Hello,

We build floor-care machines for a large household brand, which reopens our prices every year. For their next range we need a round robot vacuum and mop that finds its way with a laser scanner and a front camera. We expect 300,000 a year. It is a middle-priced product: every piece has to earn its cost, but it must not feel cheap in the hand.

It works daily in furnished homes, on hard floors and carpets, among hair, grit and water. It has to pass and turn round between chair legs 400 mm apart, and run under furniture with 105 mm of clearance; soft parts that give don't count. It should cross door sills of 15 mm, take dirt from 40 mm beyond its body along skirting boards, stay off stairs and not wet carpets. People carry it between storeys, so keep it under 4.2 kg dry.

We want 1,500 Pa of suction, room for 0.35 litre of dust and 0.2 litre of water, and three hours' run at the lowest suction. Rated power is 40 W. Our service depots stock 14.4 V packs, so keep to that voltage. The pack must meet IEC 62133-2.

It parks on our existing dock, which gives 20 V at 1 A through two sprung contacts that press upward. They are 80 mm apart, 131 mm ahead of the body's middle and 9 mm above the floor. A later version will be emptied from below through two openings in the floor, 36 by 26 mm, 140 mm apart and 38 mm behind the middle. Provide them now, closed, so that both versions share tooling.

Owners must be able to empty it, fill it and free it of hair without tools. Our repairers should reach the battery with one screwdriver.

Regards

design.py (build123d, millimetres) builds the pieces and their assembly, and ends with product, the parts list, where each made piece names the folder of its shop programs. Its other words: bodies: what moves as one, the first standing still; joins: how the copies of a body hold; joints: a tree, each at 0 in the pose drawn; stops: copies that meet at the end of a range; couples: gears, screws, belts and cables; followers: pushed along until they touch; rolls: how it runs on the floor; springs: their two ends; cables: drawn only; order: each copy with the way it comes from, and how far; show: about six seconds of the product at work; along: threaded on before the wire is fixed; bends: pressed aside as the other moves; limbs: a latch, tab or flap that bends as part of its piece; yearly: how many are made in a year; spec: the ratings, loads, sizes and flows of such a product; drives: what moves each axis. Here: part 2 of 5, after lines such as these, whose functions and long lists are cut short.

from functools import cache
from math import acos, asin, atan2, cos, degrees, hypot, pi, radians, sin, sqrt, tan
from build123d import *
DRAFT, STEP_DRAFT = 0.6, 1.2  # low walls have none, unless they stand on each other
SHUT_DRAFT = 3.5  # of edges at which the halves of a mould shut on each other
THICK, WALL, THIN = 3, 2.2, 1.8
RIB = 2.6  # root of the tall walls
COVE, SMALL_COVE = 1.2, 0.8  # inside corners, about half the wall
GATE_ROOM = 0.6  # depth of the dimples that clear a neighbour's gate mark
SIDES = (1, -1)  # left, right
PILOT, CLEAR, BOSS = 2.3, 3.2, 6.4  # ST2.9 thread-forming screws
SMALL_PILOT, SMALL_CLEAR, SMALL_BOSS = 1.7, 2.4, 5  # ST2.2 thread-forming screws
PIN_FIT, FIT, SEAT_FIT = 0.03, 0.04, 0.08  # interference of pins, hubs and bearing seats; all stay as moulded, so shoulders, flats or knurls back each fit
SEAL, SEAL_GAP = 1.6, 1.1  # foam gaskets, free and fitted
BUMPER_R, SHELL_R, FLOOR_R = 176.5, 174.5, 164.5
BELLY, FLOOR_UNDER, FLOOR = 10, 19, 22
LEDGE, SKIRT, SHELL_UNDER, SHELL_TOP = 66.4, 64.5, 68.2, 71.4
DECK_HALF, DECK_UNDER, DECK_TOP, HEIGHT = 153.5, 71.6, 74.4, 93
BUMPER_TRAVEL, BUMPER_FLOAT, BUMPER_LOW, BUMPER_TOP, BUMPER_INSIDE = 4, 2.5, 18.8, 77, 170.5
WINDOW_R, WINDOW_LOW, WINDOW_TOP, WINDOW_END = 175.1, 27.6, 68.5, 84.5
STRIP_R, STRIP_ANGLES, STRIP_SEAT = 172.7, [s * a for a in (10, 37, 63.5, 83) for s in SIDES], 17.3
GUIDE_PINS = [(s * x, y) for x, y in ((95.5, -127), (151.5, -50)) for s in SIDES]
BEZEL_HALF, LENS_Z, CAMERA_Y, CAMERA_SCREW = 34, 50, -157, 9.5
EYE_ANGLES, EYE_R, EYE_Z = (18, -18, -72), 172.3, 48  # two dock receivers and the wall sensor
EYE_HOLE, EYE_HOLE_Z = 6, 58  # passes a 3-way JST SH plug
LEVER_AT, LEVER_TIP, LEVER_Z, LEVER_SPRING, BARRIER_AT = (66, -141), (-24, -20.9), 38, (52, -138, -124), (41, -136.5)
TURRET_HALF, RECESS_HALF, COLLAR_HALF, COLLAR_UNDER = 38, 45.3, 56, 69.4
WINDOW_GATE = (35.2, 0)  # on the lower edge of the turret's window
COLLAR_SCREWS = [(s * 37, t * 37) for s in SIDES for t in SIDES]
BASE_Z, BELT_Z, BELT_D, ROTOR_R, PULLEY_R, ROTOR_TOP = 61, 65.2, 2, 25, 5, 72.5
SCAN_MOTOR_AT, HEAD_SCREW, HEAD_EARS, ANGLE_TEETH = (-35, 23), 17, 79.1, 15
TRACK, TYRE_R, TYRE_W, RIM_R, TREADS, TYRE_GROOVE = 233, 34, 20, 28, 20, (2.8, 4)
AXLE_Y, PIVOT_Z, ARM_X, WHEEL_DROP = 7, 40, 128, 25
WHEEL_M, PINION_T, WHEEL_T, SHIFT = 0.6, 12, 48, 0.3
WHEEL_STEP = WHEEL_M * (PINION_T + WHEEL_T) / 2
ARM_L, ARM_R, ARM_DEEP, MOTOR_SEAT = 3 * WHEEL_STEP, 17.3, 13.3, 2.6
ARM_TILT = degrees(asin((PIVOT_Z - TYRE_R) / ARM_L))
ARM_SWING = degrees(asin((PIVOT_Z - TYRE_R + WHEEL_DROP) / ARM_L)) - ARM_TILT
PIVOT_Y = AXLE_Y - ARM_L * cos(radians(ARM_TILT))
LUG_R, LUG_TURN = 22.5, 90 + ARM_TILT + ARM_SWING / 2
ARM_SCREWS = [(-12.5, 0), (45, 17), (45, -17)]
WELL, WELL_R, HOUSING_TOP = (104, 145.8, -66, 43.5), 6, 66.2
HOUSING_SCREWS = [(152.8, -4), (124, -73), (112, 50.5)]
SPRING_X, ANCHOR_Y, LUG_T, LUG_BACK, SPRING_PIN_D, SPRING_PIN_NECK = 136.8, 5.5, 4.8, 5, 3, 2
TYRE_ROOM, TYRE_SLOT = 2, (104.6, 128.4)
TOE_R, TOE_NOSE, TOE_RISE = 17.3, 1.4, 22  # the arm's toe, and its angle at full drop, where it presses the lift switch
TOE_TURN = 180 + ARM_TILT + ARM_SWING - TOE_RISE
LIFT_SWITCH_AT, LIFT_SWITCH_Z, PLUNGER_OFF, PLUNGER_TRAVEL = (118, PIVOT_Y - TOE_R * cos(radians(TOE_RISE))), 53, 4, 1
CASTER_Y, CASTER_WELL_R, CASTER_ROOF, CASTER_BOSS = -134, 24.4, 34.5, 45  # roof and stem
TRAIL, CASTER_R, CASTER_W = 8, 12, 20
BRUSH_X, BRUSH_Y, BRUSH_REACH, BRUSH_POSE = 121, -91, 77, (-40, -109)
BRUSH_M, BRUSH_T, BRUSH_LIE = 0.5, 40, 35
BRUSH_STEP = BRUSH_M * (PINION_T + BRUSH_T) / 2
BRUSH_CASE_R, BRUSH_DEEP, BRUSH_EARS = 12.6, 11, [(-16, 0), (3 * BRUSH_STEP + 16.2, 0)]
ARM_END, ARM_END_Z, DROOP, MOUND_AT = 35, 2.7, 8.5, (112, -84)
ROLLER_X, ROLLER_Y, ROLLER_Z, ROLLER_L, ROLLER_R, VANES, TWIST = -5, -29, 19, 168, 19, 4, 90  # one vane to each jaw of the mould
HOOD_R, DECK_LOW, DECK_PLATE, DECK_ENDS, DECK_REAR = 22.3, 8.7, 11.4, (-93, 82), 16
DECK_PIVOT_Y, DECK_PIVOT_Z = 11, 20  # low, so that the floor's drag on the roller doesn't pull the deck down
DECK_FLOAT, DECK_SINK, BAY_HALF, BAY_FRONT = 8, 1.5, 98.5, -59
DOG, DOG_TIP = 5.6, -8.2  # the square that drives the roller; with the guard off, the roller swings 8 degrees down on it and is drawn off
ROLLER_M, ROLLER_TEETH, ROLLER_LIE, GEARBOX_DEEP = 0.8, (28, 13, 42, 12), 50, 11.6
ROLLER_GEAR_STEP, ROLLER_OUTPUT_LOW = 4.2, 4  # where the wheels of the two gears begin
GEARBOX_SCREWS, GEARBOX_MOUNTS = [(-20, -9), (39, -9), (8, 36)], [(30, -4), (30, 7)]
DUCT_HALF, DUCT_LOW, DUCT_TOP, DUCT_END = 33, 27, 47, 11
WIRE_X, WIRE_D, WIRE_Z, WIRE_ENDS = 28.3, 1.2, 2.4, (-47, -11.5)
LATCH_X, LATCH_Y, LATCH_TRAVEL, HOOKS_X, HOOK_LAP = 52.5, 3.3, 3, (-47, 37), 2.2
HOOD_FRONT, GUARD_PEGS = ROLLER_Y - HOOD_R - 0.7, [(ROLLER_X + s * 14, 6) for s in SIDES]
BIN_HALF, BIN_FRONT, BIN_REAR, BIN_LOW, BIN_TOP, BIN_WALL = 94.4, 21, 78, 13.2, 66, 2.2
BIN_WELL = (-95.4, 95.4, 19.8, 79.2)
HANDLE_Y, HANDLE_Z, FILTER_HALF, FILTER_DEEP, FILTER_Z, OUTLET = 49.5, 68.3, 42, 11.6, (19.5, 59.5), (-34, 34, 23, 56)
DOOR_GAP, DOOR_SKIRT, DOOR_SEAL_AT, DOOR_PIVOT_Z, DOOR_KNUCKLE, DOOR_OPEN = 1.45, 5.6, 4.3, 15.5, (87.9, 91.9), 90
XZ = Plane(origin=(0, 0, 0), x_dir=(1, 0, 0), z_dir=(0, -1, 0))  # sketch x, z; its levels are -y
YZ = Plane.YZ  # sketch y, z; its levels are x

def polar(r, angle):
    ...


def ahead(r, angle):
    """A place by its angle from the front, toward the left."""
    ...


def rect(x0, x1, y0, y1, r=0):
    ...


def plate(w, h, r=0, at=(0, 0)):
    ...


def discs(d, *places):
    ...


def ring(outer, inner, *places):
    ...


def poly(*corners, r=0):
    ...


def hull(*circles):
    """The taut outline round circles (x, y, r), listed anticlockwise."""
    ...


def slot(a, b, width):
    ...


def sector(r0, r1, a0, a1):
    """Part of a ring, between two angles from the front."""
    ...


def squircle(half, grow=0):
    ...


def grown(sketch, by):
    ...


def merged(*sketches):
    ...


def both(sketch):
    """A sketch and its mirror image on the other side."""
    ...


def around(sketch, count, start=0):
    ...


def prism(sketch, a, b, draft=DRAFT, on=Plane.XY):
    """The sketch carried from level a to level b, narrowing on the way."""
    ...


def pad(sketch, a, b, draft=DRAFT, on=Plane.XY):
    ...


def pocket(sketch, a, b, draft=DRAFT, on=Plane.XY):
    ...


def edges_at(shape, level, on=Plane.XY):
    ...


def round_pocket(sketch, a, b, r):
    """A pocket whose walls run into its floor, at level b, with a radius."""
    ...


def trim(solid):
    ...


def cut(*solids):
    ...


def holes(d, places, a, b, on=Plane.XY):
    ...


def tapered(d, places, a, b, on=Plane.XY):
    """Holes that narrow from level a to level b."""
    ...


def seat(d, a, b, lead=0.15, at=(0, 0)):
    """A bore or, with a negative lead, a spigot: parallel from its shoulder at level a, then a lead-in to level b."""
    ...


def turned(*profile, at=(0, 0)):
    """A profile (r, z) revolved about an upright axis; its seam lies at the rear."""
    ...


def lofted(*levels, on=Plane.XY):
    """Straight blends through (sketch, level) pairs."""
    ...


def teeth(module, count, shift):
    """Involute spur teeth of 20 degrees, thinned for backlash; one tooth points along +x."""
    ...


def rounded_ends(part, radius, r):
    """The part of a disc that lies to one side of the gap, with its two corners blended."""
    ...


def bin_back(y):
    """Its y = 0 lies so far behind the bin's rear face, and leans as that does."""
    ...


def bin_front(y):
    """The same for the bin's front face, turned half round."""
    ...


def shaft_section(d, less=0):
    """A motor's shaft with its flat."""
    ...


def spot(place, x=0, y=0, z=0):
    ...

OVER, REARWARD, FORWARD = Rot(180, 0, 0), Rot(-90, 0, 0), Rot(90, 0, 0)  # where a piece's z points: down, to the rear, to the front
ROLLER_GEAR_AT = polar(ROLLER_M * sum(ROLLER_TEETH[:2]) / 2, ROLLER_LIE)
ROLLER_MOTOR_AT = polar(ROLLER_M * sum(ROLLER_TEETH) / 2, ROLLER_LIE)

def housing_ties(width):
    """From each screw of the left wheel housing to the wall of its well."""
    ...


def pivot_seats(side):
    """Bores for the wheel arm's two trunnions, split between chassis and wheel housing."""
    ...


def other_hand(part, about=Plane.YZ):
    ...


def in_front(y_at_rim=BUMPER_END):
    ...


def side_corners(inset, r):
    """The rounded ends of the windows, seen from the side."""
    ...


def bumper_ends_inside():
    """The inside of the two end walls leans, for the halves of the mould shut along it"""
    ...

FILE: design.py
def make_bumper():
    bosses = [ahead(STRIP_R, a) for a in STRIP_ANGLES]
    with BuildPart() as p:
        add(turned((BUMPER_R, BUMPER_LOW), (BUMPER_R - 0.1, WINDOW_LOW), (BUMPER_R - 0.55, 69.5), (174.9, 71.3), (173.4, 71.3), (173.2, 76.4), (172.6, BUMPER_TOP), (170.3, BUMPER_TOP), (158, 72),
                   (158, 69.8), (BUMPER_INSIDE - 0.5, 74.7), (BUMPER_INSIDE, WINDOW_LOW - 0.4), (174.3, WINDOW_LOW - 0.4), (174.4, BUMPER_LOW)))
        trim(prism(rounded_ends(in_front(), BUMPER_R, 3) - squircle(DECK_HALF, 6.5), BUMPER_LOW, 80))
        cut(prism(ring(370, 2 * WINDOW_R), 20, 72, 0) & side_corners(0, 4))
        cut(prism(ring(370, 2 * 173.6), 20, 72, 0) & side_corners(1.8, 2.5))
        cut(*[Rot(0, 0, a) * prism(plate(15, 19, 2, (0, EYE_Z)), 176, EYE_R, 20, XZ) for a in EYE_ANGLES])
        pocket(both(sector(160, 174.1, WINDOW_END + 0.2, 87.6)), BUMPER_LOW, 69)
        cut(bumper_ends_inside() & prism(both(sector(150, 180, 87, 92)), BUMPER_LOW, 80))
        pad(discs(4.5, *bosses), WINDOW_LOW - 0.4, BUMPER_LOW)
        holes(SMALL_PILOT, bosses, BUMPER_LOW, WINDOW_LOW - 1.5)
        # Camera opening, the seat of its bezel, and holes for the sensors' leads
        pocket(rect(-32.2, 32.2, 30.3, 69.7, 2), 180, 160, 0, XZ)
        pocket(rect(-BEZEL_HALF - 0.1, BEZEL_HALF + 0.1, -190, 0) - discs(2 * 173.4), WINDOW_TOP, 72, 0)
        for a in EYE_ANGLES:
            x, y = ahead(171.4, a)
            holes(EYE_HOLE, [(x, EYE_HOLE_Z)], 180, 140, XZ) if abs(a) < 45 else holes(EYE_HOLE, [(y, EYE_HOLE_Z)], -180, -140, YZ)
    return p.part


def make_bumper_window():
    """Alike above and below, so that one piece serves both sides."""
    middle = (WINDOW_LOW + WINDOW_TOP) / 2
    with BuildPart() as p:
        pad(ring(2 * (WINDOW_R + 1.25), 2 * WINDOW_R + 0.1) & rect(BEZEL_HALF + 0.2, 190, -190, 0), 20, 72, 0)
        trim(side_corners(0.2, 3.8))
    with BuildPart() as centred:
        add(Rot(0, 0, 42) * Pos(0, 0, -middle) * p.part)
    return centred.part


def make_bumper_strip():
    bosses = [ahead(STRIP_R, a) for a in STRIP_ANGLES]
    with BuildPart() as p:
        add(turned((169.9, 15.6), (174.6, 15.6), (BUMPER_R, 18), (BUMPER_R, BUMPER_LOW), (169.8, BUMPER_LOW)))
        trim(prism(rounded_ends(in_front(), BUMPER_R, 3), BUMPER_LOW, 10))
        pad(merged(*[slot(pin, tuple(Vector(pin).normalized() * 168.5)[:2], 8) for pin in GUIDE_PINS]), 17.2, BUMPER_LOW)
        pad(discs(3.6, *GUIDE_PINS), BUMPER_LOW, FLOOR - 0.2)
        holes(4.6, bosses, 15, STRIP_SEAT)
        holes(SMALL_CLEAR, bosses, STRIP_SEAT, BUMPER_LOW)
    return p.part


def make_camera_bezel():
    front = 177.4
    frame = lambda half, z0, z1, r: rect(-half, half, z0, z1, r)
    bosses = [(s * CAMERA_SCREW, LENS_Z) for s in SIDES]
    with BuildPart() as p:
        add(turned((WINDOW_R + 0.05, 28), (front, 28), (front, 76.4), (front - 0.8, BUMPER_TOP + 0.2), (173.45, BUMPER_TOP + 0.2), (173.45, WINDOW_TOP + 0.1), (WINDOW_R + 0.05, WINDOW_TOP + 0.1)))
        trim(prism(frame(BEZEL_HALF, 28, BUMPER_TOP + 0.2, 1.5), 169, 180, DRAFT, XZ))
        add(prism(frame(32.1, 30.4, 69.6, 2), 178, 171.2, DRAFT, XZ) & prism(discs(2 * front - 1), 20, 80, 0))
        add(lofted((frame(31.9, 30.6, 69.4, 2), 171.2), (frame(21.4, 39.6, 61.4, 2), 163.5), on=XZ))
        pocket(frame(30.6, 31.9, 68.1, 2.5), 179, 172.6, on=XZ)
        cut(lofted((frame(29.6, 32.9, 67.1, 2), 172.6), (frame(20, 41, 60, 1.5), 165), on=XZ))
        pad(ring(15, 10.8, (0, LENS_Z)), 165, 165.5, on=XZ)
        pad(discs(SMALL_BOSS, *bosses), 163.5, -CAMERA_Y, on=XZ)
        holes(10.8, [(0, LENS_Z)], 160, 166, XZ)
        holes(SMALL_PILOT, bosses, -CAMERA_Y, 163.5, XZ)
    return p.part


def make_camera_pane():
    with BuildPart() as p:
        pad(plate(60.8, 35.8, 2.4), 0, 1.2)
    return p.part


def make_bumper_lever():
    """The left one, about its pivot."""
    spring_x, spring_y = LEVER_SPRING[0] - LEVER_AT[0], LEVER_SPRING[1] - LEVER_AT[1]
    vane_x = BARRIER_AT[0] - LEVER_AT[0]
    with BuildPart() as p:
        pad(merged(hull((0, 0, 3), (vane_x, 0, 3), (*LEVER_TIP, 3)), discs(9)), 0, 2.5)
        pad(discs(8), 2.5, 4)
        pad(rect(spring_x - 3, spring_x + 3, spring_y - 1.8, spring_y), 2.5, 5)
        pad(rect(vane_x - 0.8, vane_x + 0.8, -1.5, 3), 0, -11)
        pad(rect(spring_x - 1.2, spring_x + 1.2, spring_y, spring_y + 3), 0.8, 2.5)
        pocket(poly((-8, -1.5), (vane_x + 3, -1.5), (LEVER_TIP[0] + 2.5, LEVER_TIP[1] + 6.5), r=1.5), 0, 2.5)
        holes(5.2, [(0, 0)], 0, 4)
    return p.part


def make_left_lever():
    return make_bumper_lever()


def make_right_lever():
    return other_hand(make_bumper_lever())


# ---------------------------------------------------------------- turret and scanner, about the scanner's axis
def make_turret_collar():
    outside = ((44.4, SHELL_TOP), (41.6, 72), (39.4, 73.4), (38.1, 75.2), (37.6, 77))
    with BuildPart() as p:
        pad(squircle(COLLAR_HALF), COLLAR_UNDER, SHELL_TOP)
        add(lofted(*[(squircle(half), z) for half, z in outside]))
        cut(lofted((squircle(43), COLLAR_UNDER), (squircle(38.4), 71.6), (squircle(36.2), 74)))
        pocket(squircle(36.05), 77, 75.6)
        pocket(squircle(33), 73, 75.6)
        pocket(plate(3.6, 3, 0, (WINDOW_GATE[0] - 1, WINDOW_GATE[1])), 75.6, 75.6 - GATE_ROOM)
        pad(discs(7.6, *COLLAR_SCREWS), COLLAR_UNDER, 67.4)
        holes(5, COLLAR_SCREWS, 68.6, SHELL_TOP)
        holes(SMALL_CLEAR, COLLAR_SCREWS, 67, 69)
    return p.part


def make_screw_plug():
    with BuildPart() as p:
        pad(discs(5.3), 0, 1)
    return p.part


def make_turret_window():
    with BuildPart() as p:
        pad(squircle(36) - squircle(36, -1.6), 75.6, 90.2)
    return p.part


def make_turret_cover():
    with BuildPart() as p:
        add(lofted((squircle(TURRET_HALF), 87), (squircle(TURRET_HALF - 0.1), 90.6), (squircle(TURRET_HALF - 0.7), 92), (squircle(TURRET_HALF - 1.9), HEIGHT - 0.2)))
        pocket(squircle(36, 0.02), 87, 90.2)
        pocket(squircle(35.4), HEIGHT, HEIGHT - 1)
        pocket(discs(5), HEIGHT - 1, HEIGHT - 1 - GATE_ROOM)
    return p.part


def make_turret_cap():
    with BuildPart() as p:
        pad(squircle(35.2), HEIGHT - 1, HEIGHT)
    return p.part


SCAN_MOTOR_SCREWS = [(SCAN_MOTOR_AT[0] + dx, SCAN_MOTOR_AT[1] + dy) for dx, dy in (polar(8.5, 237), polar(8.5, 57))]


def make_scanner_base():
    top = BASE_Z + 2
    with BuildPart() as p:
        pad(merged(discs(56), discs(27, SCAN_MOTOR_AT), *[slot((0, 0), ear, 10) for ear in COLLAR_SCREWS]), BASE_Z, top)
        pad(discs(SMALL_BOSS + 1, *COLLAR_SCREWS), top, 65.6, STEP_DRAFT)
        pad(discs(19.4), top, 64.5, STEP_DRAFT)
        add(seat(17 + SEAT_FIT, 64.5, 69.3, -0.2))  # for a 6803 bearing
        pocket(discs(13.6), BASE_Z, 64.5)
        pocket(discs(13.1), 69.3, 66.4, STEP_DRAFT)
        holes(9, [(0, 0)], 64.5, 66.4)
        pad(discs(SMALL_BOSS, *COLLAR_SCREWS) - discs(24.8, SCAN_MOTOR_AT), BASE_Z, BASE_Z - 0.6)
        tapered(SMALL_PILOT, COLLAR_SCREWS, 65.6, BASE_Z - 0.6)
        holes(6.4, [SCAN_MOTOR_AT], BASE_Z, top)
        holes(2.2, SCAN_MOTOR_SCREWS, BASE_Z, top)
        holes(4.4, SCAN_MOTOR_SCREWS, top - 0.8, top)
        pocket(plate(3, 2.4, 0, (19, 2.5)), BASE_Z, top)
    return p.part


def belt_groove(pitch_r):
    return Solid.revolve(XZ * slot((pitch_r, BELT_Z), (pitch_r + 2, BELT_Z), BELT_D + 0.04).face(), 360, Axis.Z)


def make_scanner_rotor():
    under, screws = ROTOR_TOP - 2, [(s * HEAD_SCREW, 0) for s in SIDES]
    with BuildPart() as p:
        pad(discs(56), under, ROTOR_TOP)
        pad(ring(2 * ROTOR_R + 0.6, 2 * ROTOR_R - 5.4), under, 63.5)
        cut(belt_groove(ROTOR_R))
        pad(discs(29.6), under, 64.5)
        fillet(edges_at(p, under).sort_by(SortBy.RADIUS)[:-1], 1)
        holes(26 - SEAT_FIT, [(0, 0)], 64.5, 69.5)
        holes(23.4, [(0, 0)], 69.5, under)
        pad(around(rect(18.4, 19.6, -2, 2), ANGLE_TEETH) - rect(18, 20, 0, 2.5), under, 67.6)  # tooth ring for the angle; one tooth of half the width marks its zero
        pad(ring(51.4, 48.4), ROTOR_TOP, ROTOR_TOP + 2.5)
        fillet(edges_at(p, ROTOR_TOP).sort_by(SortBy.RADIUS)[:-1], 0.6)
        pad(discs(SMALL_BOSS, *screws), ROTOR_TOP, ROTOR_TOP + 5)
        holes(SMALL_PILOT, screws, under + 1.2, ROTOR_TOP + 5)
        holes(13, [(0, 0)], under, ROTOR_TOP)
    return p.part


HOOD_RIM = ROTOR_TOP + 0.2


def hood_window():
    return prism(rect(-11.5, 11.5, -32, -20), HOOD_RIM, 86.5, SHUT_DRAFT)


def make_scanner_hood():
    """The range head's two screws hold it, by its cups."""
    screws = [(s * HEAD_SCREW, 0) for s in SIDES]
    with BuildPart() as p:
        pad(discs(55.2), HOOD_RIM, 89)
        chamfer(p.edges().group_by(Axis.Z)[-1], 1)
        round_pocket(discs(52), HOOD_RIM, 87.4, SMALL_COVE)
        cut(hood_window())
        pad(discs(7.8, *screws), 87.4, HEAD_EARS)
        tapered(4.8, screws, 89, HEAD_EARS + 1.4)
        holes(SMALL_CLEAR, screws, HEAD_EARS, HEAD_EARS + 1.4)
    return p.part


def make_scanner_pulley():
    with BuildPart() as p:
        pad(discs(2 * PULLEY_R + 0.8), 63.4, 67, 0)
        cut(belt_groove(PULLEY_R))
        pocket(shaft_section(2, FIT), 63, 67, 0)
    return p.part


def cord(outline, d):
    path = outline.face().outer_wire()
    with BuildPart() as p:
        with BuildSketch(Plane(path @ 0, z_dir=path % 0)):
            Circle(d / 2)
        sweep(path=path)
    return p.part


def make_scanner_belt():
    return cord(hull((0, 0, ROTOR_R), (*SCAN_MOTOR_AT, PULLEY_R)), BELT_D)


# ---------------------------------------------------------------- gears
def pinion(module, width, shaft_d, hub=0):
    with BuildPart() as p:
        pad(teeth(module, PINION_T, SHIFT), 0, width, 0)
        if hub:
            pad(discs(3 * shaft_d), 0, -hub)
        pocket(shaft_section(shaft_d, FIT), -hub, width, 0)
    return p.part


def compound_gear(module, small, large, small_w, large_w):
    """A pinion from z = 0, with its wheel on top; it runs on a 2 mm pin."""
    rim = module * (large - 3.1) - 3
    with BuildPart() as p:
        pad(teeth(module, small, SHIFT), 0, small_w, 0)
        pad(teeth(module, large, -SHIFT), small_w, small_w + large_w, 0)
        pocket(ring(rim, 6), small_w + large_w, small_w + 1.6)
        holes(2.15, [(0, 0)], 0, small_w + large_w)
    return p.part


# ---------------------------------------------------------------- wheel module: z outboard from the arm's inner face, x from pivot to axle
def make_wheel_pinion():
    return pinion(WHEEL_M, 3.6, 2)


def make_wheel_gear():
    return compound_gear(WHEEL_M, PINION_T, WHEEL_T, 5.7, 2.4)


def make_wheel_output_gear():
    with BuildPart() as p:
        pad(teeth(WHEEL_M, WHEEL_T, -SHIFT), 2.1, 7.4, 0)
        pocket(ring(24, 8), 7.4, 4)
        pad(discs(10.2), 2.1, 0.6)
        pad(discs(8 + SEAT_FIT), 0.6, -4.4, 0)  # seat of a 688 bearing
        pad(discs(7.8) & plate(6, 9), -4.4, -15)
        chamfer(p.edges().group_by(Axis.Z)[0], 0.4)
        tapered(3.34, [(0, 0)], 7.4, -3)
        tapered(PILOT + 0.1, [(0, 0)], -15, -3)
    return p.part


ARM_PINS, ARM_PIN_FEET = [(WHEEL_STEP, 0), (2 * WHEEL_STEP, 0)], (0.8, -0.2)  # each pin lies in a blind hole at both ends
WHEEL_MOTOR_SCREWS = [(0, s * 8.5) for s in SIDES]


def make_wheel_arm():
    """The left gear case."""
    axle, lug = (ARM_L, 0), polar(LUG_R, LUG_TURN)
    with BuildPart() as p:
        pad(merged(slot((0, 0), axle, 2 * ARM_R), discs(5.4, *ARM_SCREWS[1:])), ARM_DEEP, 0)
        round_pocket(slot((0, 0), axle, 2 * (ARM_R - 1.7)) - discs(SMALL_BOSS - 0.4, *ARM_SCREWS[1:]) - slot(ARM_SCREWS[0], (-20, 0), SMALL_BOSS - 0.6), ARM_DEEP, THIN, SMALL_COVE)
        pad(discs(28.4), THIN, MOTOR_SEAT + THIN, STEP_DRAFT)
        pad(discs(SMALL_BOSS, ARM_PINS[0]), THIN, 4.7)
        pad(discs(SMALL_BOSS, ARM_PINS[1]), 0, -1)
        # Sleeve round the motor; its end is the inboard trunnion
        pad(discs(30.4), 0, WELL[0] + 0.3 - ARM_X)
        pad(discs(28), WELL[0] + 0.3 - ARM_X, WELL[0] - RIB - ARM_X, STEP_DRAFT)
        pocket(discs(25.2), WELL[0] - RIB - ARM_X, MOTOR_SEAT)
        holes(6.6, [(0, 0)], 0, 6)
        holes(CLEAR, WHEEL_MOTOR_SCREWS, 0, 6)
        # Seat of the 688 bearing
        pad(discs(20, axle), 0, -4.4)
        cut(seat(16 - SEAT_FIT, 0.6, -4.4, at=axle))
        pocket(discs(13.6, axle), THIN, 0.6, STEP_DRAFT)
        for at, foot in zip(ARM_PINS, ARM_PIN_FEET):
            holes(2 - PIN_FIT, [at], foot, 5)
        tapered(SMALL_PILOT, ARM_SCREWS, ARM_DEEP, 5.5)
        # Lug for the spring's steel pin, with a web to the sleeve
        pad(hull((*polar(ARM_R + 0.9, LUG_TURN), 2.4), (*lug, 3)) + slot(polar(ARM_R - 0.4, LUG_TURN - 12), polar(ARM_R - 0.4, LUG_TURN + 12), 2.4), LUG_T, 0)
        pad(merged(discs(5.8, lug), slot(polar(14.6, LUG_TURN), lug, RIB)), 0, -LUG_BACK)
        holes(SPRING_PIN_D - FIT, [lug], -LUG_BACK, LUG_T)
        # Toe that rises against the lift switch as the wheel drops
        pad(slot(polar(14.6, TOE_TURN), polar(TOE_R, TOE_TURN), 2 * TOE_NOSE), THIN, -8.5)
    return p.part


def make_left_arm():
    return make_wheel_arm()


def make_right_arm():
    return other_hand(make_wheel_arm(), Plane.XZ)


def make_arm_cover():
    outer, axle = ARM_DEEP + THIN, (ARM_L, 0)
    shoulder = WELL[1] - 0.3 - ARM_X
    with BuildPart() as p:
        pad(merged(slot((0, 0), axle, 2 * ARM_R), discs(5.4, *ARM_SCREWS[1:])), ARM_DEEP, outer)
        pad(discs(11), outer, shoulder, STEP_DRAFT)
        pad(discs(8.1), shoulder, shoulder + 2.9, STEP_DRAFT)
        pocket(discs(4.6), ARM_DEEP, shoulder + 1.2)
        pad(discs(SMALL_BOSS, ARM_PINS[1]), ARM_DEEP, 10.2)
        pad(discs(5.8, axle), ARM_DEEP, 7.7)
        pad(merged(discs(9, axle), discs(SMALL_BOSS, ARM_PINS[0])), outer, outer + 1.6)
        for at, foot in zip(ARM_PINS, ARM_PIN_FEET):
            tapered(2.2, [at], 10.2, foot + 14.3)
        cut(seat(3 - FIT, outer, 7.7, 0.1, axle))
        holes(SMALL_CLEAR, ARM_SCREWS, ARM_DEEP, outer)
    return p.part


def make_wheel_hub():
    """About the middle of its tyre; the dish is open outboard."""
    half, nose = TYRE_W / 2, ARM_X - 4.4 - TRACK / 2
    shaft_end = ARM_X - 15 - TRACK / 2
    with BuildPart() as p:
        pad(discs(2 * RIM_R), -half, half, 0.5)
        pocket(discs(2 * (RIM_R - THICK)), half, THICK - half)
        pad(ring(25, 21), THICK - half, half)
        pad(around(rect(11.6, RIM_R - 1.6, -0.9, 0.9), 6), THICK - half, 2)
        pad(discs(11), THICK - half, nose)
        pocket(discs(7.95) & plate(6.15, 9), nose, shaft_end)
        pocket(discs(6.4), -half, shaft_end - 2)
        holes(CLEAR, [(0, 0)], -half, 0)
    return p.part


def make_tyre():
    half, root = TYRE_W / 2, TYRE_R - 1.6
    rib, shoulder = TYRE_GROOVE
    block = sector(root - 0.5, TYRE_R, -7, 7)
    sipe = prism(ring(9.2, 6.8, (-3.6, 0)) & rect(-2.5, 2, -rib - 0.2, rib + 0.2), TYRE_R - 0.6, TYRE_R + 1, 0, YZ)
    with BuildPart() as p:
        pad(discs(2 * root), -half, half, 0)
        pad(discs(2 * TYRE_R), -rib, rib, 0)
        cut(*[Rot(0, 0, 360 * (k + 0.5) / TREADS) * sipe for k in range(TREADS)])
        for side in SIDES:
            pad(around(block, TREADS), side * shoulder, side * half, 0)
        pocket(discs(2 * RIM_R), -half, half, 0.5)
    return p.part

def make_wheel_housing():
    """The left one: the upper half of the wheel's well."""
    well, roof = rect(*WELL, WELL_R), HOUSING_TOP - RIB
    lug_stop = PIVOT_Y + LUG_R * sin(radians(ARM_SWING / 2)) + 3
    arm_top = TYRE_R + ARM_R / cos(radians(ARM_TILT)) + (AXLE_Y - ANCHOR_Y) * tan(radians(ARM_TILT))
    switch, (x, y) = plate(13.1, 6.1, 0, LIFT_SWITCH_AT), LIFT_SWITCH_AT
    rim = grown(well, 1.9) & squircle(DECK_HALF, -2.9)
    with BuildPart() as p:
        pad(grown(well, RIB - 0.2), PIVOT_Z, HOUSING_TOP)
        pad(housing_ties(7), PIVOT_Z, PIVOT_Z + 2.4)
        round_pocket(grown(well, 0.2), PIVOT_Z, roof, COVE)
        # Its rim meets the top shell, and so shuts the well off from the boards; a notch passes the switch's lead
        pad(rim - (grown(well, 0.4) & squircle(DECK_HALF, -4.4)) - rect(100, 106, -57, -55), HOUSING_TOP, SHELL_UNDER - 0.1)
        pad(rect(WELL[0] - RIB + 0.2, WELL[0] - 0.2, DECK_PIVOT_Y - 3.7, DECK_PIVOT_Y + 3.7), PIVOT_Z, DECK_PIVOT_Z + 3.65)
        # Stops of the arm, and the pocket of the lift switch
        pad(rect(ARM_X - 0.5, ARM_X + 4.1, lug_stop, lug_stop + 4), roof, 59.5)
        pad(rect(ARM_X + 1, WELL[1] + 1, ANCHOR_Y, ANCHOR_Y + 2.4), roof, arm_top)
        pad(rect(x - 8.4, x + 8.4, WELL[2] - 1, y + 4.8), roof, LIFT_SWITCH_Z - 1.4)
        pocket(grown(switch, 0.2), HOUSING_TOP, LIFT_SWITCH_Z + 2.6)
        pocket(switch, LIFT_SWITCH_Z + 2.6, LIFT_SWITCH_Z)
        pocket(plate(10, 3.6, 0, LIFT_SWITCH_AT), LIFT_SWITCH_Z - 2, LIFT_SWITCH_Z)
        # Openings over the tyre and the spring
        pocket(rect(*TYRE_SLOT, AXLE_Y - 21, AXLE_Y + 21, 1.5), roof - COVE, HOUSING_TOP)
        pocket(merged(rect(ARM_X - LUG_BACK - 1, 140.7, PIVOT_Y - 10, lug_stop), rect(132.4, 140.7, PIVOT_Y, ANCHOR_Y)), roof, HOUSING_TOP)
        # Post for the spring's hook, which the top shell shuts in
        pad(rect(SPRING_X - 5.2, SPRING_X + 5.2, ANCHOR_Y + 1, ANCHOR_Y + 9.5), roof, SPRING_Z - 2.8)
        pocket(rect(SPRING_X - 3.7, SPRING_X + 3.7, ANCHOR_Y - 1, ANCHOR_Y + 7.5), HOUSING_TOP, SPRING_Z - 0.6)
        pad(discs(3.4, (SPRING_X, ANCHOR_Y + 1.75)), SPRING_Z - 0.6, SHELL_UNDER - 0.4)
        cut(*pivot_seats(1))
        holes(CLEAR, HOUSING_SCREWS, PIVOT_Z, PIVOT_Z + 2.4)
    return p.part


def make_left_housing():
    return make_wheel_housing()


def make_right_housing():
    return other_hand(make_wheel_housing())


def coil(outer, wire, length):
    with BuildPart() as p:
        pad(ring(outer, outer - 2 * wire), 0, length, 0)
    return p.part


SPRING_Z = PIVOT_Z + LUG_R * cos(radians(ARM_SWING / 2))
SPRING_FROM = PIVOT_Y - LUG_R * sin(radians(ARM_SWING / 2)) + SPRING_PIN_D / 2
# The wheel spring's hooks reach on from its ends, round the pin's neck and the post
# outer, wire, fitted length, free length, active coils, ends
SPRINGS = {"wheel": (7, 0.9, ANCHOR_Y - SPRING_FROM, 38.5, 30, "hooks"), "lever": (4.8, 0.4, LEVER_SPRING[2] - 0.2 - LEVER_SPRING[1], 20, 8, "closed"),
           "latch": (4, 0.35, 12.2, 17, 9, "closed"), "tank": (4, 0.4, 14, 19, 11, "closed")}


def make_wheel_spring():
    return coil(*SPRINGS["wheel"][:3])


def make_lever_spring():
    return coil(*SPRINGS["lever"][:3])


def make_latch_spring():
    return coil(*SPRINGS["latch"][:3])


def make_tank_spring():
    return coil(*SPRINGS["tank"][:3])


# ---------------------------------------------------------------- caster, about its swivel
FORK_LAND, FORK_RIM, FORK_ROOF, STEM_LOW, STEM_GROOVE = 18.5, 24, 25, 27, CASTER_BOSS + 0.2


def fork_hood(grow):
    return rect(-CASTER_W / 2 - 0.8 - grow, CASTER_W / 2 + 0.8 + grow, TRAIL - CASTER_R - 1 - grow, 30, 2 + grow) & discs(2 * (CASTER_WELL_R - 2.4 + grow * 0.6))


def fork_dome(inset):
    r = CASTER_WELL_R - 1.2 - inset
    with BuildPart() as p:
        with BuildSketch(XZ):
            with BuildLine():
                ThreePointArc((0, 6.5 + inset), (0.62 * r, 9.3 + inset), (r - 0.2, 19))
                Polyline((r - 0.2, 19), (r, FORK_RIM), (0, FORK_RIM), (0, 6.5 + inset))
            make_face()
        revolve(axis=Axis.Z)
    return p.part


def make_caster_fork():
    with BuildPart() as p:
        add(fork_dome(0))
        cut(fork_dome(THIN))
        add(prism(fork_hood(1.9), 5, FORK_ROOF + 2) & (fork_dome(0.3) + prism(discs(60), FORK_RIM - 1, 30, 0)))
        pad(merged(*[rect(s * (CASTER_W / 2 + 0.8), s * (CASTER_W / 2 + 3.8), TRAIL - 3.6, TRAIL + 3.6) for s in SIDES]), CASTER_R + 2.8, CASTER_R - 3.4)
        pocket(fork_hood(0), 0, FORK_ROOF)
        pocket(rect(-CASTER_W / 2 - 0.8, CASTER_W / 2 + 0.8, TRAIL, 30), 0, FORK_LAND)  # behind the roller the dome ends in a land, not a feather edge
        pad(discs(9), FORK_ROOF + 2, CASTER_ROOF - 1.05)
        holes(5 - FIT, [(0, 0)], STEM_LOW, CASTER_ROOF)
        # The axle snaps in from below, past a springy finger at each end; the dome keeps it from sliding out sideways
        end = 14.1
        pocket(both(rect(10, end, TRAIL - 4.2, TRAIL - 0.4) - rect(9, 12.5, TRAIL - 3.2, TRAIL - 1.25)), 7, 17)
        pocket(merged(discs(3.04, (TRAIL, CASTER_R)), rect(TRAIL - 0.8, TRAIL + 1.52, 0, CASTER_R)), -end, end, 0, YZ)
    return p.part


def make_caster_roller():
    half = CASTER_W / 2
    with BuildPart() as p:
        with BuildSketch(XZ):
            with BuildLine():
                ThreePointArc((CASTER_R - 2.6, -half), (CASTER_R, 0), (CASTER_R - 2.6, half))
                Polyline((CASTER_R - 2.6, half), (0, half), (0, -half), (CASTER_R - 2.6, -half))
            make_face()
        revolve(axis=Axis.Z)
        for side in SIDES:
            pocket(ring(16, 7), side * half, side * 1.2)
            pad(discs(6), side * half, side * (half + 0.4))
            tapered(3.42, [(0, 0)], side * (half + 0.4), 0)
    return p.part


def make_caster_stem():
    top, groove = STEM_GROOVE + 2.4 - STEM_LOW, STEM_GROOVE - STEM_LOW
    with BuildPart() as p:  # the groove takes a DIN 6799 clip, size 4
        add(turned((0, 0), (2.2, 0), (2.5, 0.3), (2.5, groove), (2, groove), (2, groove + 0.75), (2.5, groove + 0.75), (2.5, top - 0.3), (2.2, top), (0, top)))
    return p.part


# ---------------------------------------------------------------- side brush gearbox: z from the chassis floor, x from spindle to motor
BRUSH_PINS, BRUSH_MOTOR_X = [(BRUSH_STEP, 0), (2 * BRUSH_STEP, 0)], 3 * BRUSH_STEP
BRUSH_MOTOR_SCREWS = [(BRUSH_MOTOR_X, s * 8.5) for s in SIDES]
HUB_TOP, HUB_CATCH, SQUARE = 13.5, 5.8, 4.2


def brush_lid_outline():
    return merged(slot((0, 0), (BRUSH_MOTOR_X, 0), 2 * BRUSH_CASE_R), slot(*BRUSH_EARS, 5.6))


def make_brush_case():
    with BuildPart() as p:
        pad(slot((0, 0), (BRUSH_MOTOR_X, 0), 2 * BRUSH_CASE_R), BRUSH_DEEP - 2, 0)
        pad(brush_lid_outline(), BRUSH_DEEP - 2, BRUSH_DEEP, STEP_DRAFT)
        round_pocket(slot((0, 0), (BRUSH_MOTOR_X, 0), 2 * BRUSH_CASE_R - 3), BRUSH_DEEP, 1.6, SMALL_COVE)
        pad(discs(11), 0, HUB_TOP + 1.5 - FLOOR)
        pad(discs(4.6, BRUSH_PINS[1]), 1.6, 4.9)
        pad(discs(3, (BRUSH_MOTOR_X, 0)), 1.6, 7.7)  # keeps the pinion on its shaft
        tapered(7.3, [(0, 0)], 1.6, HUB_TOP + 1.5 - FLOOR)
        holes(2 - FIT, BRUSH_PINS, 0, 5)
        holes(SMALL_CLEAR, BRUSH_EARS, 8, BRUSH_DEEP)
    return p.part


def make_brush_cover():
    with BuildPart() as p:
        pad(brush_lid_outline(), BRUSH_DEEP, BRUSH_DEEP + THIN)
        pad(discs(4.6, BRUSH_PINS[0]), BRUSH_DEEP, 7.8)
        pad(discs(4.4), BRUSH_DEEP, 5)
        pad(discs(3), 5, 2.2)
        holes(2.1, BRUSH_PINS, 7, BRUSH_DEEP + 1)
        holes(6.6, [(BRUSH_MOTOR_X, 0)], BRUSH_DEEP, BRUSH_DEEP + THIN)
        holes(2.2, BRUSH_MOTOR_SCREWS, BRUSH_DEEP, BRUSH_DEEP + THIN)
        holes(SMALL_CLEAR, BRUSH_EARS, BRUSH_DEEP, BRUSH_DEEP + THIN)
    return p.part


def make_brush_pinion():
    return pinion(BRUSH_M, 2.9, 2)


def make_brush_gear():
    return compound_gear(BRUSH_M, PINION_T, BRUSH_T, 3.4, 2.4)


def make_brush_spindle():
    """The output gear, with the barbed square that the brush clicks onto. The barbs are ramped both ways, so that it pulls off by hand."""
    top, catch, half = HUB_TOP - FLOOR, HUB_CATCH - FLOOR, SQUARE / 2
    barb = [(half, catch), (half + 0.45, catch - 0.55), (half + 0.45, catch - 0.8), (half - 0.2, catch - 2)]
    with BuildPart() as p:
        pad(teeth(BRUSH_M, BRUSH_T, -SHIFT), 1.9, 4.8, 0)
        pad(discs(9), 1.9, 1.65)
        pad(discs(7.1), 1.65, top)
        pad(plate(SQUARE, SQUARE), top, catch, 0)
        pad(poly(*[(-x, z) for x, z in barb], *barb[::-1]), -half, half, 0, XZ)
        pocket(rect(-0.65, 0.65, catch - 3, top - 1.5), -3, 3, 0, XZ)
        pocket(discs(3.25), 4.8, top + 1.5)
    return p.part


def make_green_spindle():
    return make_brush_spindle()


def make_red_spindle():
    return make_brush_spindle()


def make_felt_washer():
    with BuildPart() as p:
        pad(ring(14, 7.2), 0, 1.5)
    return p.part


TUFT_PLACES = [Rot(0, 0, 120 * k) * Pos(ARM_END, 0, ARM_END_Z) * Rot(0, DROOP, 0) for k in range(3)]


@cache
def make_bristle_tuft(bent=True):
    """Free, it runs straight on to 4 below the floor; the floor bends it up, and its outer part lies there."""
    length, strands, stiff, half = BRUSH_REACH - ARM_END, 7, 4, 0.6
    radius = (ARM_END_Z - stiff * sin(radians(DROOP)) - half - 0.02) / (1 - cos(radians(DROOP)))
    bend = Pos(stiff, radius) * merged(sector(radius - half, radius + half, 0, DROOP), Rot(0, 0, DROOP) * rect(0, length, -radius - half, -radius + half))
    fan = [poly((3, 0.36 * k - 0.2), (length, 1.35 * k - 0.55), (length, 1.35 * k + 0.55), (3, 0.36 * k + 0.2)) for k in range(-(strands // 2), strands // 2 + 1)]
    with BuildPart() as p:
        pad(merged(rect(-8, stiff, -1.3, 1.3), *fan), -half, 8, 0)
        trim(prism(merged(rect(-8, stiff, -half, half), bend) if bent else rect(-8, length, -half, half), -10, 10, 0, XZ))
    return p.part


HUB_R, HUB_RIM, HUB_LUGS = 10.5, 8.8, (6, 8)


def brush_hub_body():
    with BuildPart() as p:
        add(turned((0, 3.2), (6, 3.2), (HUB_R, 4), (HUB_R, HUB_RIM), (0, HUB_RIM)))
        pad(around(rect(HUB_R - 1, HUB_R + 1.6, -1.5, 1.5), 6, 30), *HUB_LUGS)  # key the rubber
    return p.part


def make_brush_hub():
    """The rigid middle of a side brush, with the socket and the ledge for the spindle's barbs."""
    with BuildPart() as p:
        add(brush_hub_body())
        pocket(discs(18), HUB_RIM, 6.6)
        pad(discs(9), 6.6, HUB_TOP)
        pocket(discs(7), 3, HUB_CATCH)
        pocket(plate(SQUARE + 0.2, SQUARE + 0.2), HUB_TOP, HUB_CATCH)
    return p.part


def make_side_brush():
    """The rubber ring and its arms, moulded over the hub and the tufts."""
    with BuildPart() as p:
        add(turned((HUB_R - 1, 3.9), (HUB_R, 4), (13.4, 5.9), (13.2, HUB_TOP - 1), (HUB_R - 1, HUB_TOP - 1)))
        arm = prism(poly((-24, -3.2), (-17, -2.4), (0, -2.1), (0, 2.1), (-17, 2.4), (-24, 3.2)), -1.5, 1.5, 0)
        add([place * arm for place in TUFT_PLACES])
        cut(brush_hub_body(), turned((0, HUB_RIM), (HUB_R, HUB_RIM), (HUB_R + 0.1, HUB_TOP), (0, HUB_TOP)), *[place * make_bristle_tuft() for place in TUFT_PLACES])
    return p.part


# ---------------------------------------------------------------- roller deck
def hood_profile(r, flare):
    """The roller's hood, seen from the side."""
    with BuildSketch() as s:
        with BuildLine():
            front, rear = (Vector(ROLLER_Y, ROLLER_Z) + Vector(polar(r, a)) for a in (176, 4))
            ThreePointArc(front, (ROLLER_Y, ROLLER_Z + r), rear)
            Polyline(rear, (ROLLER_Y + r + flare, DECK_LOW), (ROLLER_Y - r - flare, DECK_LOW), front)
        make_face()
    return s.sketch


def latch_place(side):
    return Pos(ROLLER_X + side * LATCH_X, LATCH_Y) * Rot(0, 0, 90 - side * 90)


def duct_room(inset):
    section = lambda half, low, top: poly((-half, low), (half, low), (half - 0.25, top), (-half + 0.25, top), r=4 - inset)
    mouth = section(DUCT_HALF - inset + 0.1, DUCT_LOW + inset, DUCT_TOP - inset)
    root = section(DUCT_HALF - inset + (-0.5 if inset else 0.6), DUCT_LOW + inset + (0.6 if inset else -0.6), ROLLER_Z + HOOD_R - 0.4 - inset)
    return lofted((mouth, -DUCT_END), (root, -ROLLER_Y), on=XZ)


DECK_TABS = FLOOR + (DECK_PIVOT_Y - BAY_FRONT + 1.8) * tan(radians(DECK_SINK))


def make_roller_housing():
    x0, x1 = DECK_ENDS
    pivot, front = (DECK_PIVOT_Y, DECK_PIVOT_Z), HOOD_FRONT
    mounts = [(ROLLER_Y + y, ROLLER_Z + z) for y, z in GEARBOX_MOUNTS]
    with BuildPart() as p:
        pad(hood_profile(HOOD_R, 0.7), x0, x1, 0, YZ)
        pad(rect(x0, x1, ROLLER_Y, DECK_REAR), DECK_LOW, DECK_PLATE)
        fillet(edges_at(p, DECK_PLATE).filter_by(Axis.X).sort_by(Axis.Y)[0], COVE)
        add(duct_room(0))
        # End plates: the right one carries a trunnion, the left one the gearbox
        add(prism(hull((-8, DECK_LOW + 1, 1), (DECK_REAR - 1, DECK_LOW + 1, 1), (*pivot, 4.6), (-20, 33, 5)), x0, x0 + 3, 0, YZ) & prism(rect(x0 - 3, x0 + 2.6, -30, 20), DECK_LOW, 46))
        pad(discs(10, pivot), x0, -WELL[0] + RIB + 0.3, on=YZ)
        pad(discs(7, pivot), -WELL[0] + RIB + 0.3, -WELL[0], on=YZ)
        pocket(discs(4.4, pivot), -WELL[0], x0, on=YZ)
        wall = merged(rect(x1 - 2.4, x1 + 2, -12, mounts[0][0]), rect(x1 - 9, x1 + 2, mounts[0][0] - 2.2, mounts[0][0] + 2.2))
        add(prism(wall, DECK_PLATE, 29) & prism(rect(x0, x1, -20, 20), DECK_LOW, 30, 0))
        holes(SMALL_PILOT, mounts, x1, x1 - 8, YZ)
        room = (prism(hood_profile(HOOD_R - 2, 0.7), x0, x1, 0, YZ) & prism(rect(x0 + 2, x1 - 2, -60, 20), DECK_LOW, 45)).solid()
        cut(room.fillet(1, room.edges().filter_by(Axis.X, reverse=True) - edges_at(room, DECK_LOW)))
        cut(duct_room(2) - prism(rect(-40, 40, -40, ROLLER_Y + 4), 20, 50, 0))
        # Notches for the idle cap and the gearbox's bearing
        pocket(rect(x0 - 1, x0 + 4, ROLLER_Y - 6.4, ROLLER_Y + 6.4), DECK_LOW, ROLLER_Z + 6.1)
        pocket(merged(discs(20.3, (ROLLER_Y, ROLLER_Z)), poly((ROLLER_Y - 10.15, ROLLER_Z), (ROLLER_Y - 10.4, 5), (ROLLER_Y + 10.4, 5), (ROLLER_Y + 10.15, ROLLER_Z))), x1 + 1, x1 - 4, 0, YZ)
        pocket(merged(*[latch_place(s) * rect(-26, 16.8, -7.5, 7.5, 1) for s in SIDES]), DECK_LOW, DECK_PLATE)
        holes(4.3, GUARD_PEGS, DECK_LOW, DECK_PLATE)
        # Ledges for the guard's hooks, and the tabs that land on the chassis when the floor lets the deck sink
        pad(merged(*[rect(x - 4.8, x + 4.8, front - HOOK_LAP - 0.3, front + 1) for x in HOOKS_X]), DECK_LOW, DECK_LOW + 1.6)
        pad(both(rect(73.5, 79, BAY_FRONT - 1.8, front + 2.4)), DECK_TABS, DECK_TABS + 2.4)
    return p.part


GEARBOX_PIVOT = (DECK_PIVOT_Y - ROLLER_Y, DECK_PIVOT_Z - ROLLER_Z)
ROLLER_MOTOR_SCREWS = [tuple(Vector(ROLLER_MOTOR_AT) + Vector(polar(s * 8, ROLLER_LIE + 90)))[:2] for s in SIDES]


def gearbox_outline(grow=0):
    """z outboard from the housing's left end, x to the rear, y up, about the roller's axis."""
    a, b, c = GEARBOX_SCREWS
    return hull((*a, 5.2 + grow), (*b, 5.2 + grow), (GEARBOX_PIVOT[0] - 0.5, GEARBOX_PIVOT[1], 5.4 + grow), (*ROLLER_MOTOR_AT, 14.5 + grow), (*c, 3.4 + grow), (*ROLLER_GEAR_AT, 19.6 + grow))


def make_roller_gearbox():
    with BuildPart() as p:
        pad(gearbox_outline(), GEARBOX_DEEP, 0)
        round_pocket(gearbox_outline(-1.7), GEARBOX_DEEP, 2, SMALL_COVE)
        pad(discs(4.6, *GEARBOX_SCREWS), GEARBOX_DEEP, 1, -DRAFT)
        pad(discs(20), 0, -2.3, STEP_DRAFT)
        pad(discs(19.4), 2, 3.7, STEP_DRAFT)
        pad(discs(SMALL_BOSS, ROLLER_GEAR_AT), 2, 3.8)
        cut(seat(16 - SEAT_FIT, 2.7, -2.3))  # for a 688 bearing
        pocket(discs(13.6), 3.7, 2.7, STEP_DRAFT)
        holes(2 - PIN_FIT, [ROLLER_GEAR_AT], 0.8, 4)
        holes(10.2, [ROLLER_MOTOR_AT], 0, 2)
        holes(2.7, ROLLER_MOTOR_SCREWS, 0, 2)
        holes(SMALL_CLEAR, GEARBOX_MOUNTS, 0, 2)
        tapered(SMALL_PILOT, GEARBOX_SCREWS, GEARBOX_DEEP, 3)
    return p.part


def make_gearbox_cover():
    outer, shoulder = GEARBOX_DEEP + THIN, WELL[0] - RIB - 0.3 - DECK_ENDS[1]
    with BuildPart() as p:
        pad(gearbox_outline(), GEARBOX_DEEP, outer)
        pad(discs(10, GEARBOX_PIVOT), outer, shoulder)
        pad(discs(7, GEARBOX_PIVOT), shoulder, shoulder + 2.9)
        pocket(discs(4.4, GEARBOX_PIVOT), shoulder + 2.9, outer)
        pad(discs(SMALL_BOSS, ROLLER_GEAR_AT), outer, outer + 0.8)
        holes(2.1, [ROLLER_GEAR_AT], GEARBOX_DEEP, 13.1)
        holes(SMALL_CLEAR, GEARBOX_SCREWS, GEARBOX_DEEP, outer)
    return p.part


def make_roller_pinion():
    return pinion(ROLLER_M, 3.4, 2.3, hub=2.9)


def make_roller_gear():
    return compound_gear(ROLLER_M, ROLLER_TEETH[1], ROLLER_TEETH[2], ROLLER_GEAR_STEP, 3.2)


def make_roller_output_gear():
    with BuildPart() as p:
        pad(teeth(ROLLER_M, ROLLER_TEETH[0], -SHIFT), ROLLER_OUTPUT_LOW, 7.8, 0)
        pocket(ring(16.6, 8), 7.8, 5.8)
        pad(discs(10.2), ROLLER_OUTPUT_LOW, 2.7)
        pad(discs(8 + SEAT_FIT), 2.7, -2.3, 0)  # seat of a 688 bearing
        pad(plate(DOG, DOG), -2.3, DOG_TIP)
        chamfer(p.edges().group_by(Axis.Z)[0], 0.5)
        pocket(discs(3.8), 7.8, -1)
        pocket(discs(2.6), -1, DOG_TIP + 1.6)
    return p.part


CORE_R, SLEEVE_R, FLANGE, SOCKET_DEEP = 10, 11.6, 2.8, 9
TUFT_D, TUFT_FOOT, TUFT_HOLE_END, TUFT_PITCH, TUFTS_IN_HALF = 2, 7.2, 5.4, 7, 11
TUFT_STATIONS = [z + (0.5 if z < WIRE_X else 1.8) - 0.6 for z in [(k + 0.5) * TUFT_PITCH for k in range(TUFTS_IN_HALF)]]  # they leave a gap at each guard wire
TUFT_SLANT = degrees(atan2(radians(TWIST) * ROLLER_R, ROLLER_L / 2 - FLANGE))
ROW_TURNS = [360 * (k + 0.5) / VANES for k in range(VANES)]
BRISTLE_PLACES = [Rot(0, 0, row + TWIST * z / (ROLLER_L / 2 - FLANGE)) * Pos(0, 0, s * z) * Rot(-s * TUFT_SLANT, 0, 0) for row in ROW_TURNS for z in TUFT_STATIONS for s in SIDES]


@cache
def make_roller_core(drilled=True):
    """Along z; the drive is at the top, where a flared socket and a coned face let it swing on the dog."""
    half = ROLLER_L / 2
    with BuildPart() as p:
        add(turned((0, -half), (13.5, -half), (13.5, FLANGE - 0.1 - half), (CORE_R, FLANGE - half), (CORE_R, half - FLANGE), (13.5, half - FLANGE + 0.1), (13.5, half - 1.3), (5.5, half), (0, half)))
        pocket(discs(14.8), -half + 5, half - SOCKET_DEEP, 0.5)
        cut(seat(16 - SEAT_FIT, -half + 5, -half))  # for a 688 bearing
        pocket(ring(16.6, 13), half, half - SOCKET_DEEP + 2)
        cut(lofted((plate(DOG + 1.6, DOG + 1.6), half), (plate(DOG + 0.3, DOG + 0.3), half - 2.8), (plate(DOG + 0.15, DOG + 0.15), half - SOCKET_DEEP)))
        if drilled:
            hole = prism(discs(TUFT_D), TUFT_HOLE_END, CORE_R + 1, 0, YZ)
            cut(*[place * hole for place in BRISTLE_PLACES])
    return p.part


def chevron(section):
    """A section wound both ways from the roller's middle."""
    half = Solid.extrude_linear_with_rotation(section.face(), (0, 0, 0), (0, 0, ROLLER_L / 2 - FLANGE), TWIST)
    return half.fuse(half.mirror(Plane.XY))


def wire_gaps():
    return [prism(ring(50, 30.4), s * WIRE_X - 1.6, s * WIRE_X + 1.6, 0) for s in SIDES]


def make_roller_vanes():
    half = ROLLER_L / 2 - FLANGE
    vane = chevron(poly((CORE_R + 0.6, -1.3), (17.6, -0.6), (17.6, 0.6), (CORE_R + 0.6, 1.3)))
    window = chevron(poly((CORE_R - 0.6, -1.1), (SLEEVE_R + 0.4, -1.9), (SLEEVE_R + 0.4, 1.9), (CORE_R - 0.6, 1.1))) & prism(discs(30), -half + 3, half - 3, 0)
    with BuildPart() as p:
        pad(ring(2 * SLEEVE_R, 2 * CORE_R), -half, half, 0)
        add([Rot(0, 0, 360 * k / VANES) * vane for k in range(VANES)])
        cut(*[Rot(0, 0, row) * window for row in ROW_TURNS], *wire_gaps())  # the windows lay the core bare for the tufts
    return p.part


def make_roller_tuft():
    """Along x from the roller's axis: bristles folded round a staple, which bites into the wall of the hole."""
    tip = scale(discs(1), by=(3, 6.2, 1))
    with BuildPart() as p:
        pad(discs(TUFT_D), TUFT_FOOT, SLEEVE_R, 0, YZ)
        add(lofted((discs(TUFT_D), SLEEVE_R), (tip, ROLLER_R - 0.1), on=YZ))
    return p.part


def make_idle_cap():
    """z along the roller, from the core's end."""
    low = DECK_LOW - ROLLER_Z
    with BuildPart() as p:
        pad(discs(20.4), -1.6, -0.4)
        pad(rect(-6.1, 6.1, low, 6.05, 1), -1.6, -4.4)
        pocket(rect(-4.3, 4.3, low + 1.8, 4.3, 0.5), -4.4, -1.6)
        pad(discs(10.2), -0.4, 0, STEP_DRAFT)
        add(seat(8 + SEAT_FIT, 0, 5, -0.15))  # for a 688 bearing
        pocket(discs(4.4), 5, 0)
    return p.part


LIP_ROOT, LIP_TILT, LIP_LAND, LIP_T = (HOOD_FRONT - HOOK_LAP - 2, 7.2), 20, 7, 1  # the lip is bonded to a land at the guard's front; its flaps trail on the floor
LIP_L = (LIP_ROOT[1] - LIP_T * cos(radians(LIP_TILT)) - 0.05) / sin(radians(LIP_TILT))


def make_guard():
    x0, x1 = DECK_ENDS
    mouth, front, post = ROLLER_L / 2 + 0.5, HOOD_FRONT, HOOD_FRONT - HOOK_LAP - 0.5
    y, z, _ = Vector(LIP_ROOT) + Vector(polar(LIP_LAND, -LIP_TILT))
    section = poly((LIP_ROOT[0], DECK_LOW), LIP_ROOT, (y, z), (y + 0.4, z + 1), (-40.6, 3.9), (-36, 3), (-15, 3), (-8, 7), (DECK_REAR - 5.5, 7), (DECK_REAR, 7.5), (DECK_REAR, DECK_LOW))
    rail = poly((LIP_ROOT[0], DECK_LOW), (LIP_ROOT[0], 6.6), (y, 4), (-36, 2.6), (-15, 2.6), (-8, 6.5), (DECK_REAR, 6.5), (DECK_REAR, DECK_LOW))
    with BuildPart() as p:
        pad(section, x0 - 0.5, x1, 0, YZ)
        for start, end in ((x0 - 0.5, ROLLER_X - mouth - 0.2), (ROLLER_X + mouth + 0.2, x1)):
            pad(rail, start, end, 0, YZ)
        trim(prism(rect(x0 - 0.5, x1, -60, 20), DECK_LOW, 2))
        cut(prism(discs(2 * ROLLER_R + 1.4, (ROLLER_Y, ROLLER_Z)), x0, x1, 0, YZ) & prism(plate(2 * mouth + 0.3, 60, 0, (ROLLER_X, ROLLER_Y)), DECK_LOW, 2))
        pocket(rect(ROLLER_X - mouth, ROLLER_X + mouth, ROLLER_Y - 14.5, ROLLER_Y + 12.7), 2, 6.5)
        holes(WIRE_D + 0.1, [(ROLLER_X + s * WIRE_X, y) for s in SIDES for y in WIRE_ENDS], 2, WIRE_TOP)
        # Front hooks, each over its window, and two pegs that keep them on their ledges
        for x in HOOKS_X:
            pad(rect(x - 7, x + 7, LIP_ROOT[0] + 0.05, post), DECK_LOW, DECK_LOW + 3.4)
            pad(rect(x - 5, x + 5, post - 0.1, front - 0.3), DECK_LOW + 1.7, DECK_LOW + 3.4)
            pocket(rect(x - 5, x + 5, post, front - 0.2), 4, DECK_LOW, 0)
        add([turned((0, DECK_LOW), (2, DECK_LOW), (2, DECK_LOW + 1.5), (1.5, DECK_LOW + 2), (0, DECK_LOW + 2), at=at) for at in GUARD_PEGS])
        # Slots and spring seats of the latches; brush marks beside them
        for side in SIDES:
            pocket(latch_place(side) * rect(-8 - LATCH_TRAVEL, 13.5, -5.25, 5.25), 7, DECK_LOW)
            pad(latch_place(side) * (rect(-24, -19.5, -3.8, 3.8) - rect(-22, -19, -2.2, 2.2)), DECK_LOW, 13.4)
            pad(latch_place(side) * merged(*[plate(1.1, 5, 0, (x + 2.2 * k, 0)) for x in (-32, 23) for k in range(4)]), 7, 6.5)
    return p.part


def make_guard_lip():
    half = ROLLER_L / 2
    with BuildPart() as p:
        pad(rect(-half, half, 0, LIP_L), 0, LIP_T)
        pocket(merged(*[rect(k * WIRE_X - 0.8, k * WIRE_X + 0.8, LIP_LAND, LIP_L + 1) for k in range(-2, 3)]), 0, LIP_T)
    return p.part


WIRE_BEND, WIRE_TOP = 1.6, 7.7


def make_guard_wire():
    a, b = WIRE_ENDS
    with BuildPart() as p:
        with BuildLine() as path:
            FilletPolyline((0, a, WIRE_TOP), (0, a, WIRE_Z), (0, b, WIRE_Z), (0, b, WIRE_TOP), radius=WIRE_BEND)
        with BuildSketch(Plane((0, a, WIRE_TOP))):
            Circle(WIRE_D / 2)
        sweep(path=path.line)
    return p.part


BOLT_Z, BOLT_TAIL, LATCH_SCREW = DECK_PLATE + 0.2, -9.8, 11


def make_latch_button():
    with BuildPart() as p:
        pad(plate(38, 13.4, 2.5), 5.2, 6.9)
        pad(merged(plate(16, 10, 1), slot((7, 0), (LATCH_SCREW, 0), SMALL_BOSS)), 6.9, BOLT_Z)
        pocket(plate(13, 7, 1), 5.2, BOLT_Z - 1.5)
        holes(SMALL_PILOT, [(LATCH_SCREW, 0)], BOLT_Z, 6.1)
    return p.part


def make_latch_bolt():
    # Two ramps on its nose ride over the housing's edge as the guard is pressed shut; a peg at its tail holds the spring
    nose, crest = 19, BOLT_Z + 4.5
    with BuildPart() as p:
        pad(rect(BOLT_TAIL, nose, -7.2, 7.2, 0.8), BOLT_Z, BOLT_Z + 1.6)
        pad(rect(BOLT_TAIL, 14.5, -7.2, 7.2, 0.8) - rect(-8.2, 16, -5.4, 5.4), BOLT_Z, DECK_LOW + 0.05)
        pad(merged(*[rect(14.5, nose, s * 5 - 0.6, s * 5 + 0.6) for s in SIDES]), BOLT_Z + 1.6, crest)
        pocket(poly((nose, BOLT_Z + 0.5), (nose, crest), (nose - 2.8, crest)), -8, 8, 0, XZ)
        pad(rect(BOLT_TAIL - 2.5, BOLT_TAIL, -1.1, 1.1), BOLT_Z, DECK_LOW + 1.2)
        holes(SMALL_CLEAR, [(LATCH_SCREW, 0)], BOLT_Z, BOLT_Z + 2)
    return p.part


BELLOWS_FOLD, BELLOWS_FLANGE = 4.2, BIN_WELL[2] + 0.3 - DUCT_END


def duct_outline(grow):
    return plate(2 * (DUCT_HALF + grow), DUCT_TOP - DUCT_LOW + 2 * grow, 4 + grow)


def bellows_body(inset):
    """Along z from the duct's mouth toward the bin."""
    rows = ((1.2, -3), (1.2, 0.6), (5.6, BELLOWS_FOLD - 0.4), (5.6, BELLOWS_FOLD + 0.4), (1, 7.8), (1.4, BELLOWS_FLANGE))
    return lofted(*[(duct_outline(g - inset), z) for g, z in rows])


def make_bellows():
    """Its flange stays between the bin and the wall of its well as the deck floats; the bin presses the bead."""
    face = BELLOWS_FLANGE + 1.15
    with BuildPart() as p:
        add(bellows_body(0))
        cut(bellows_body(1.4))
        pad(plate(86, 36, 3) - duct_outline(0), BELLOWS_FLANGE, face)
        pad(duct_outline(1.4) - duct_outline(0), face, face + 0.35)
    return p.part


# ---------------------------------------------------------------- bin
FILTER_BACK, FILTER_MIDDLE, FILTER_BARB = -BIN_WALL - SEAL_GAP, sum(FILTER_Z) / 2, 0.8
DOOR, INLET_WALL = bin_back(-BIN_WALL) * FORWARD, bin_front(-BIN_WALL) * FORWARD  # on the inner faces: y up, z into the bin
DOOR_PIVOT = spot(DOOR, 0, DOOR_PIVOT_Z)[1:]


def bin_section(inset=0):
    """Seen from the rear, at the rim."""
    return rect(inset - BIN_HALF, BIN_HALF - inset, BIN_LOW + inset, BIN_TOP - inset, BIN_WALL + 3.8 - inset if inset else 2)


def inlet_outline(grow=0):
    return rect(2 - DUCT_HALF - grow, DUCT_HALF - 2 + grow, DUCT_LOW + 2 - grow, DUCT_TOP - 2 + grow, 2 + grow)
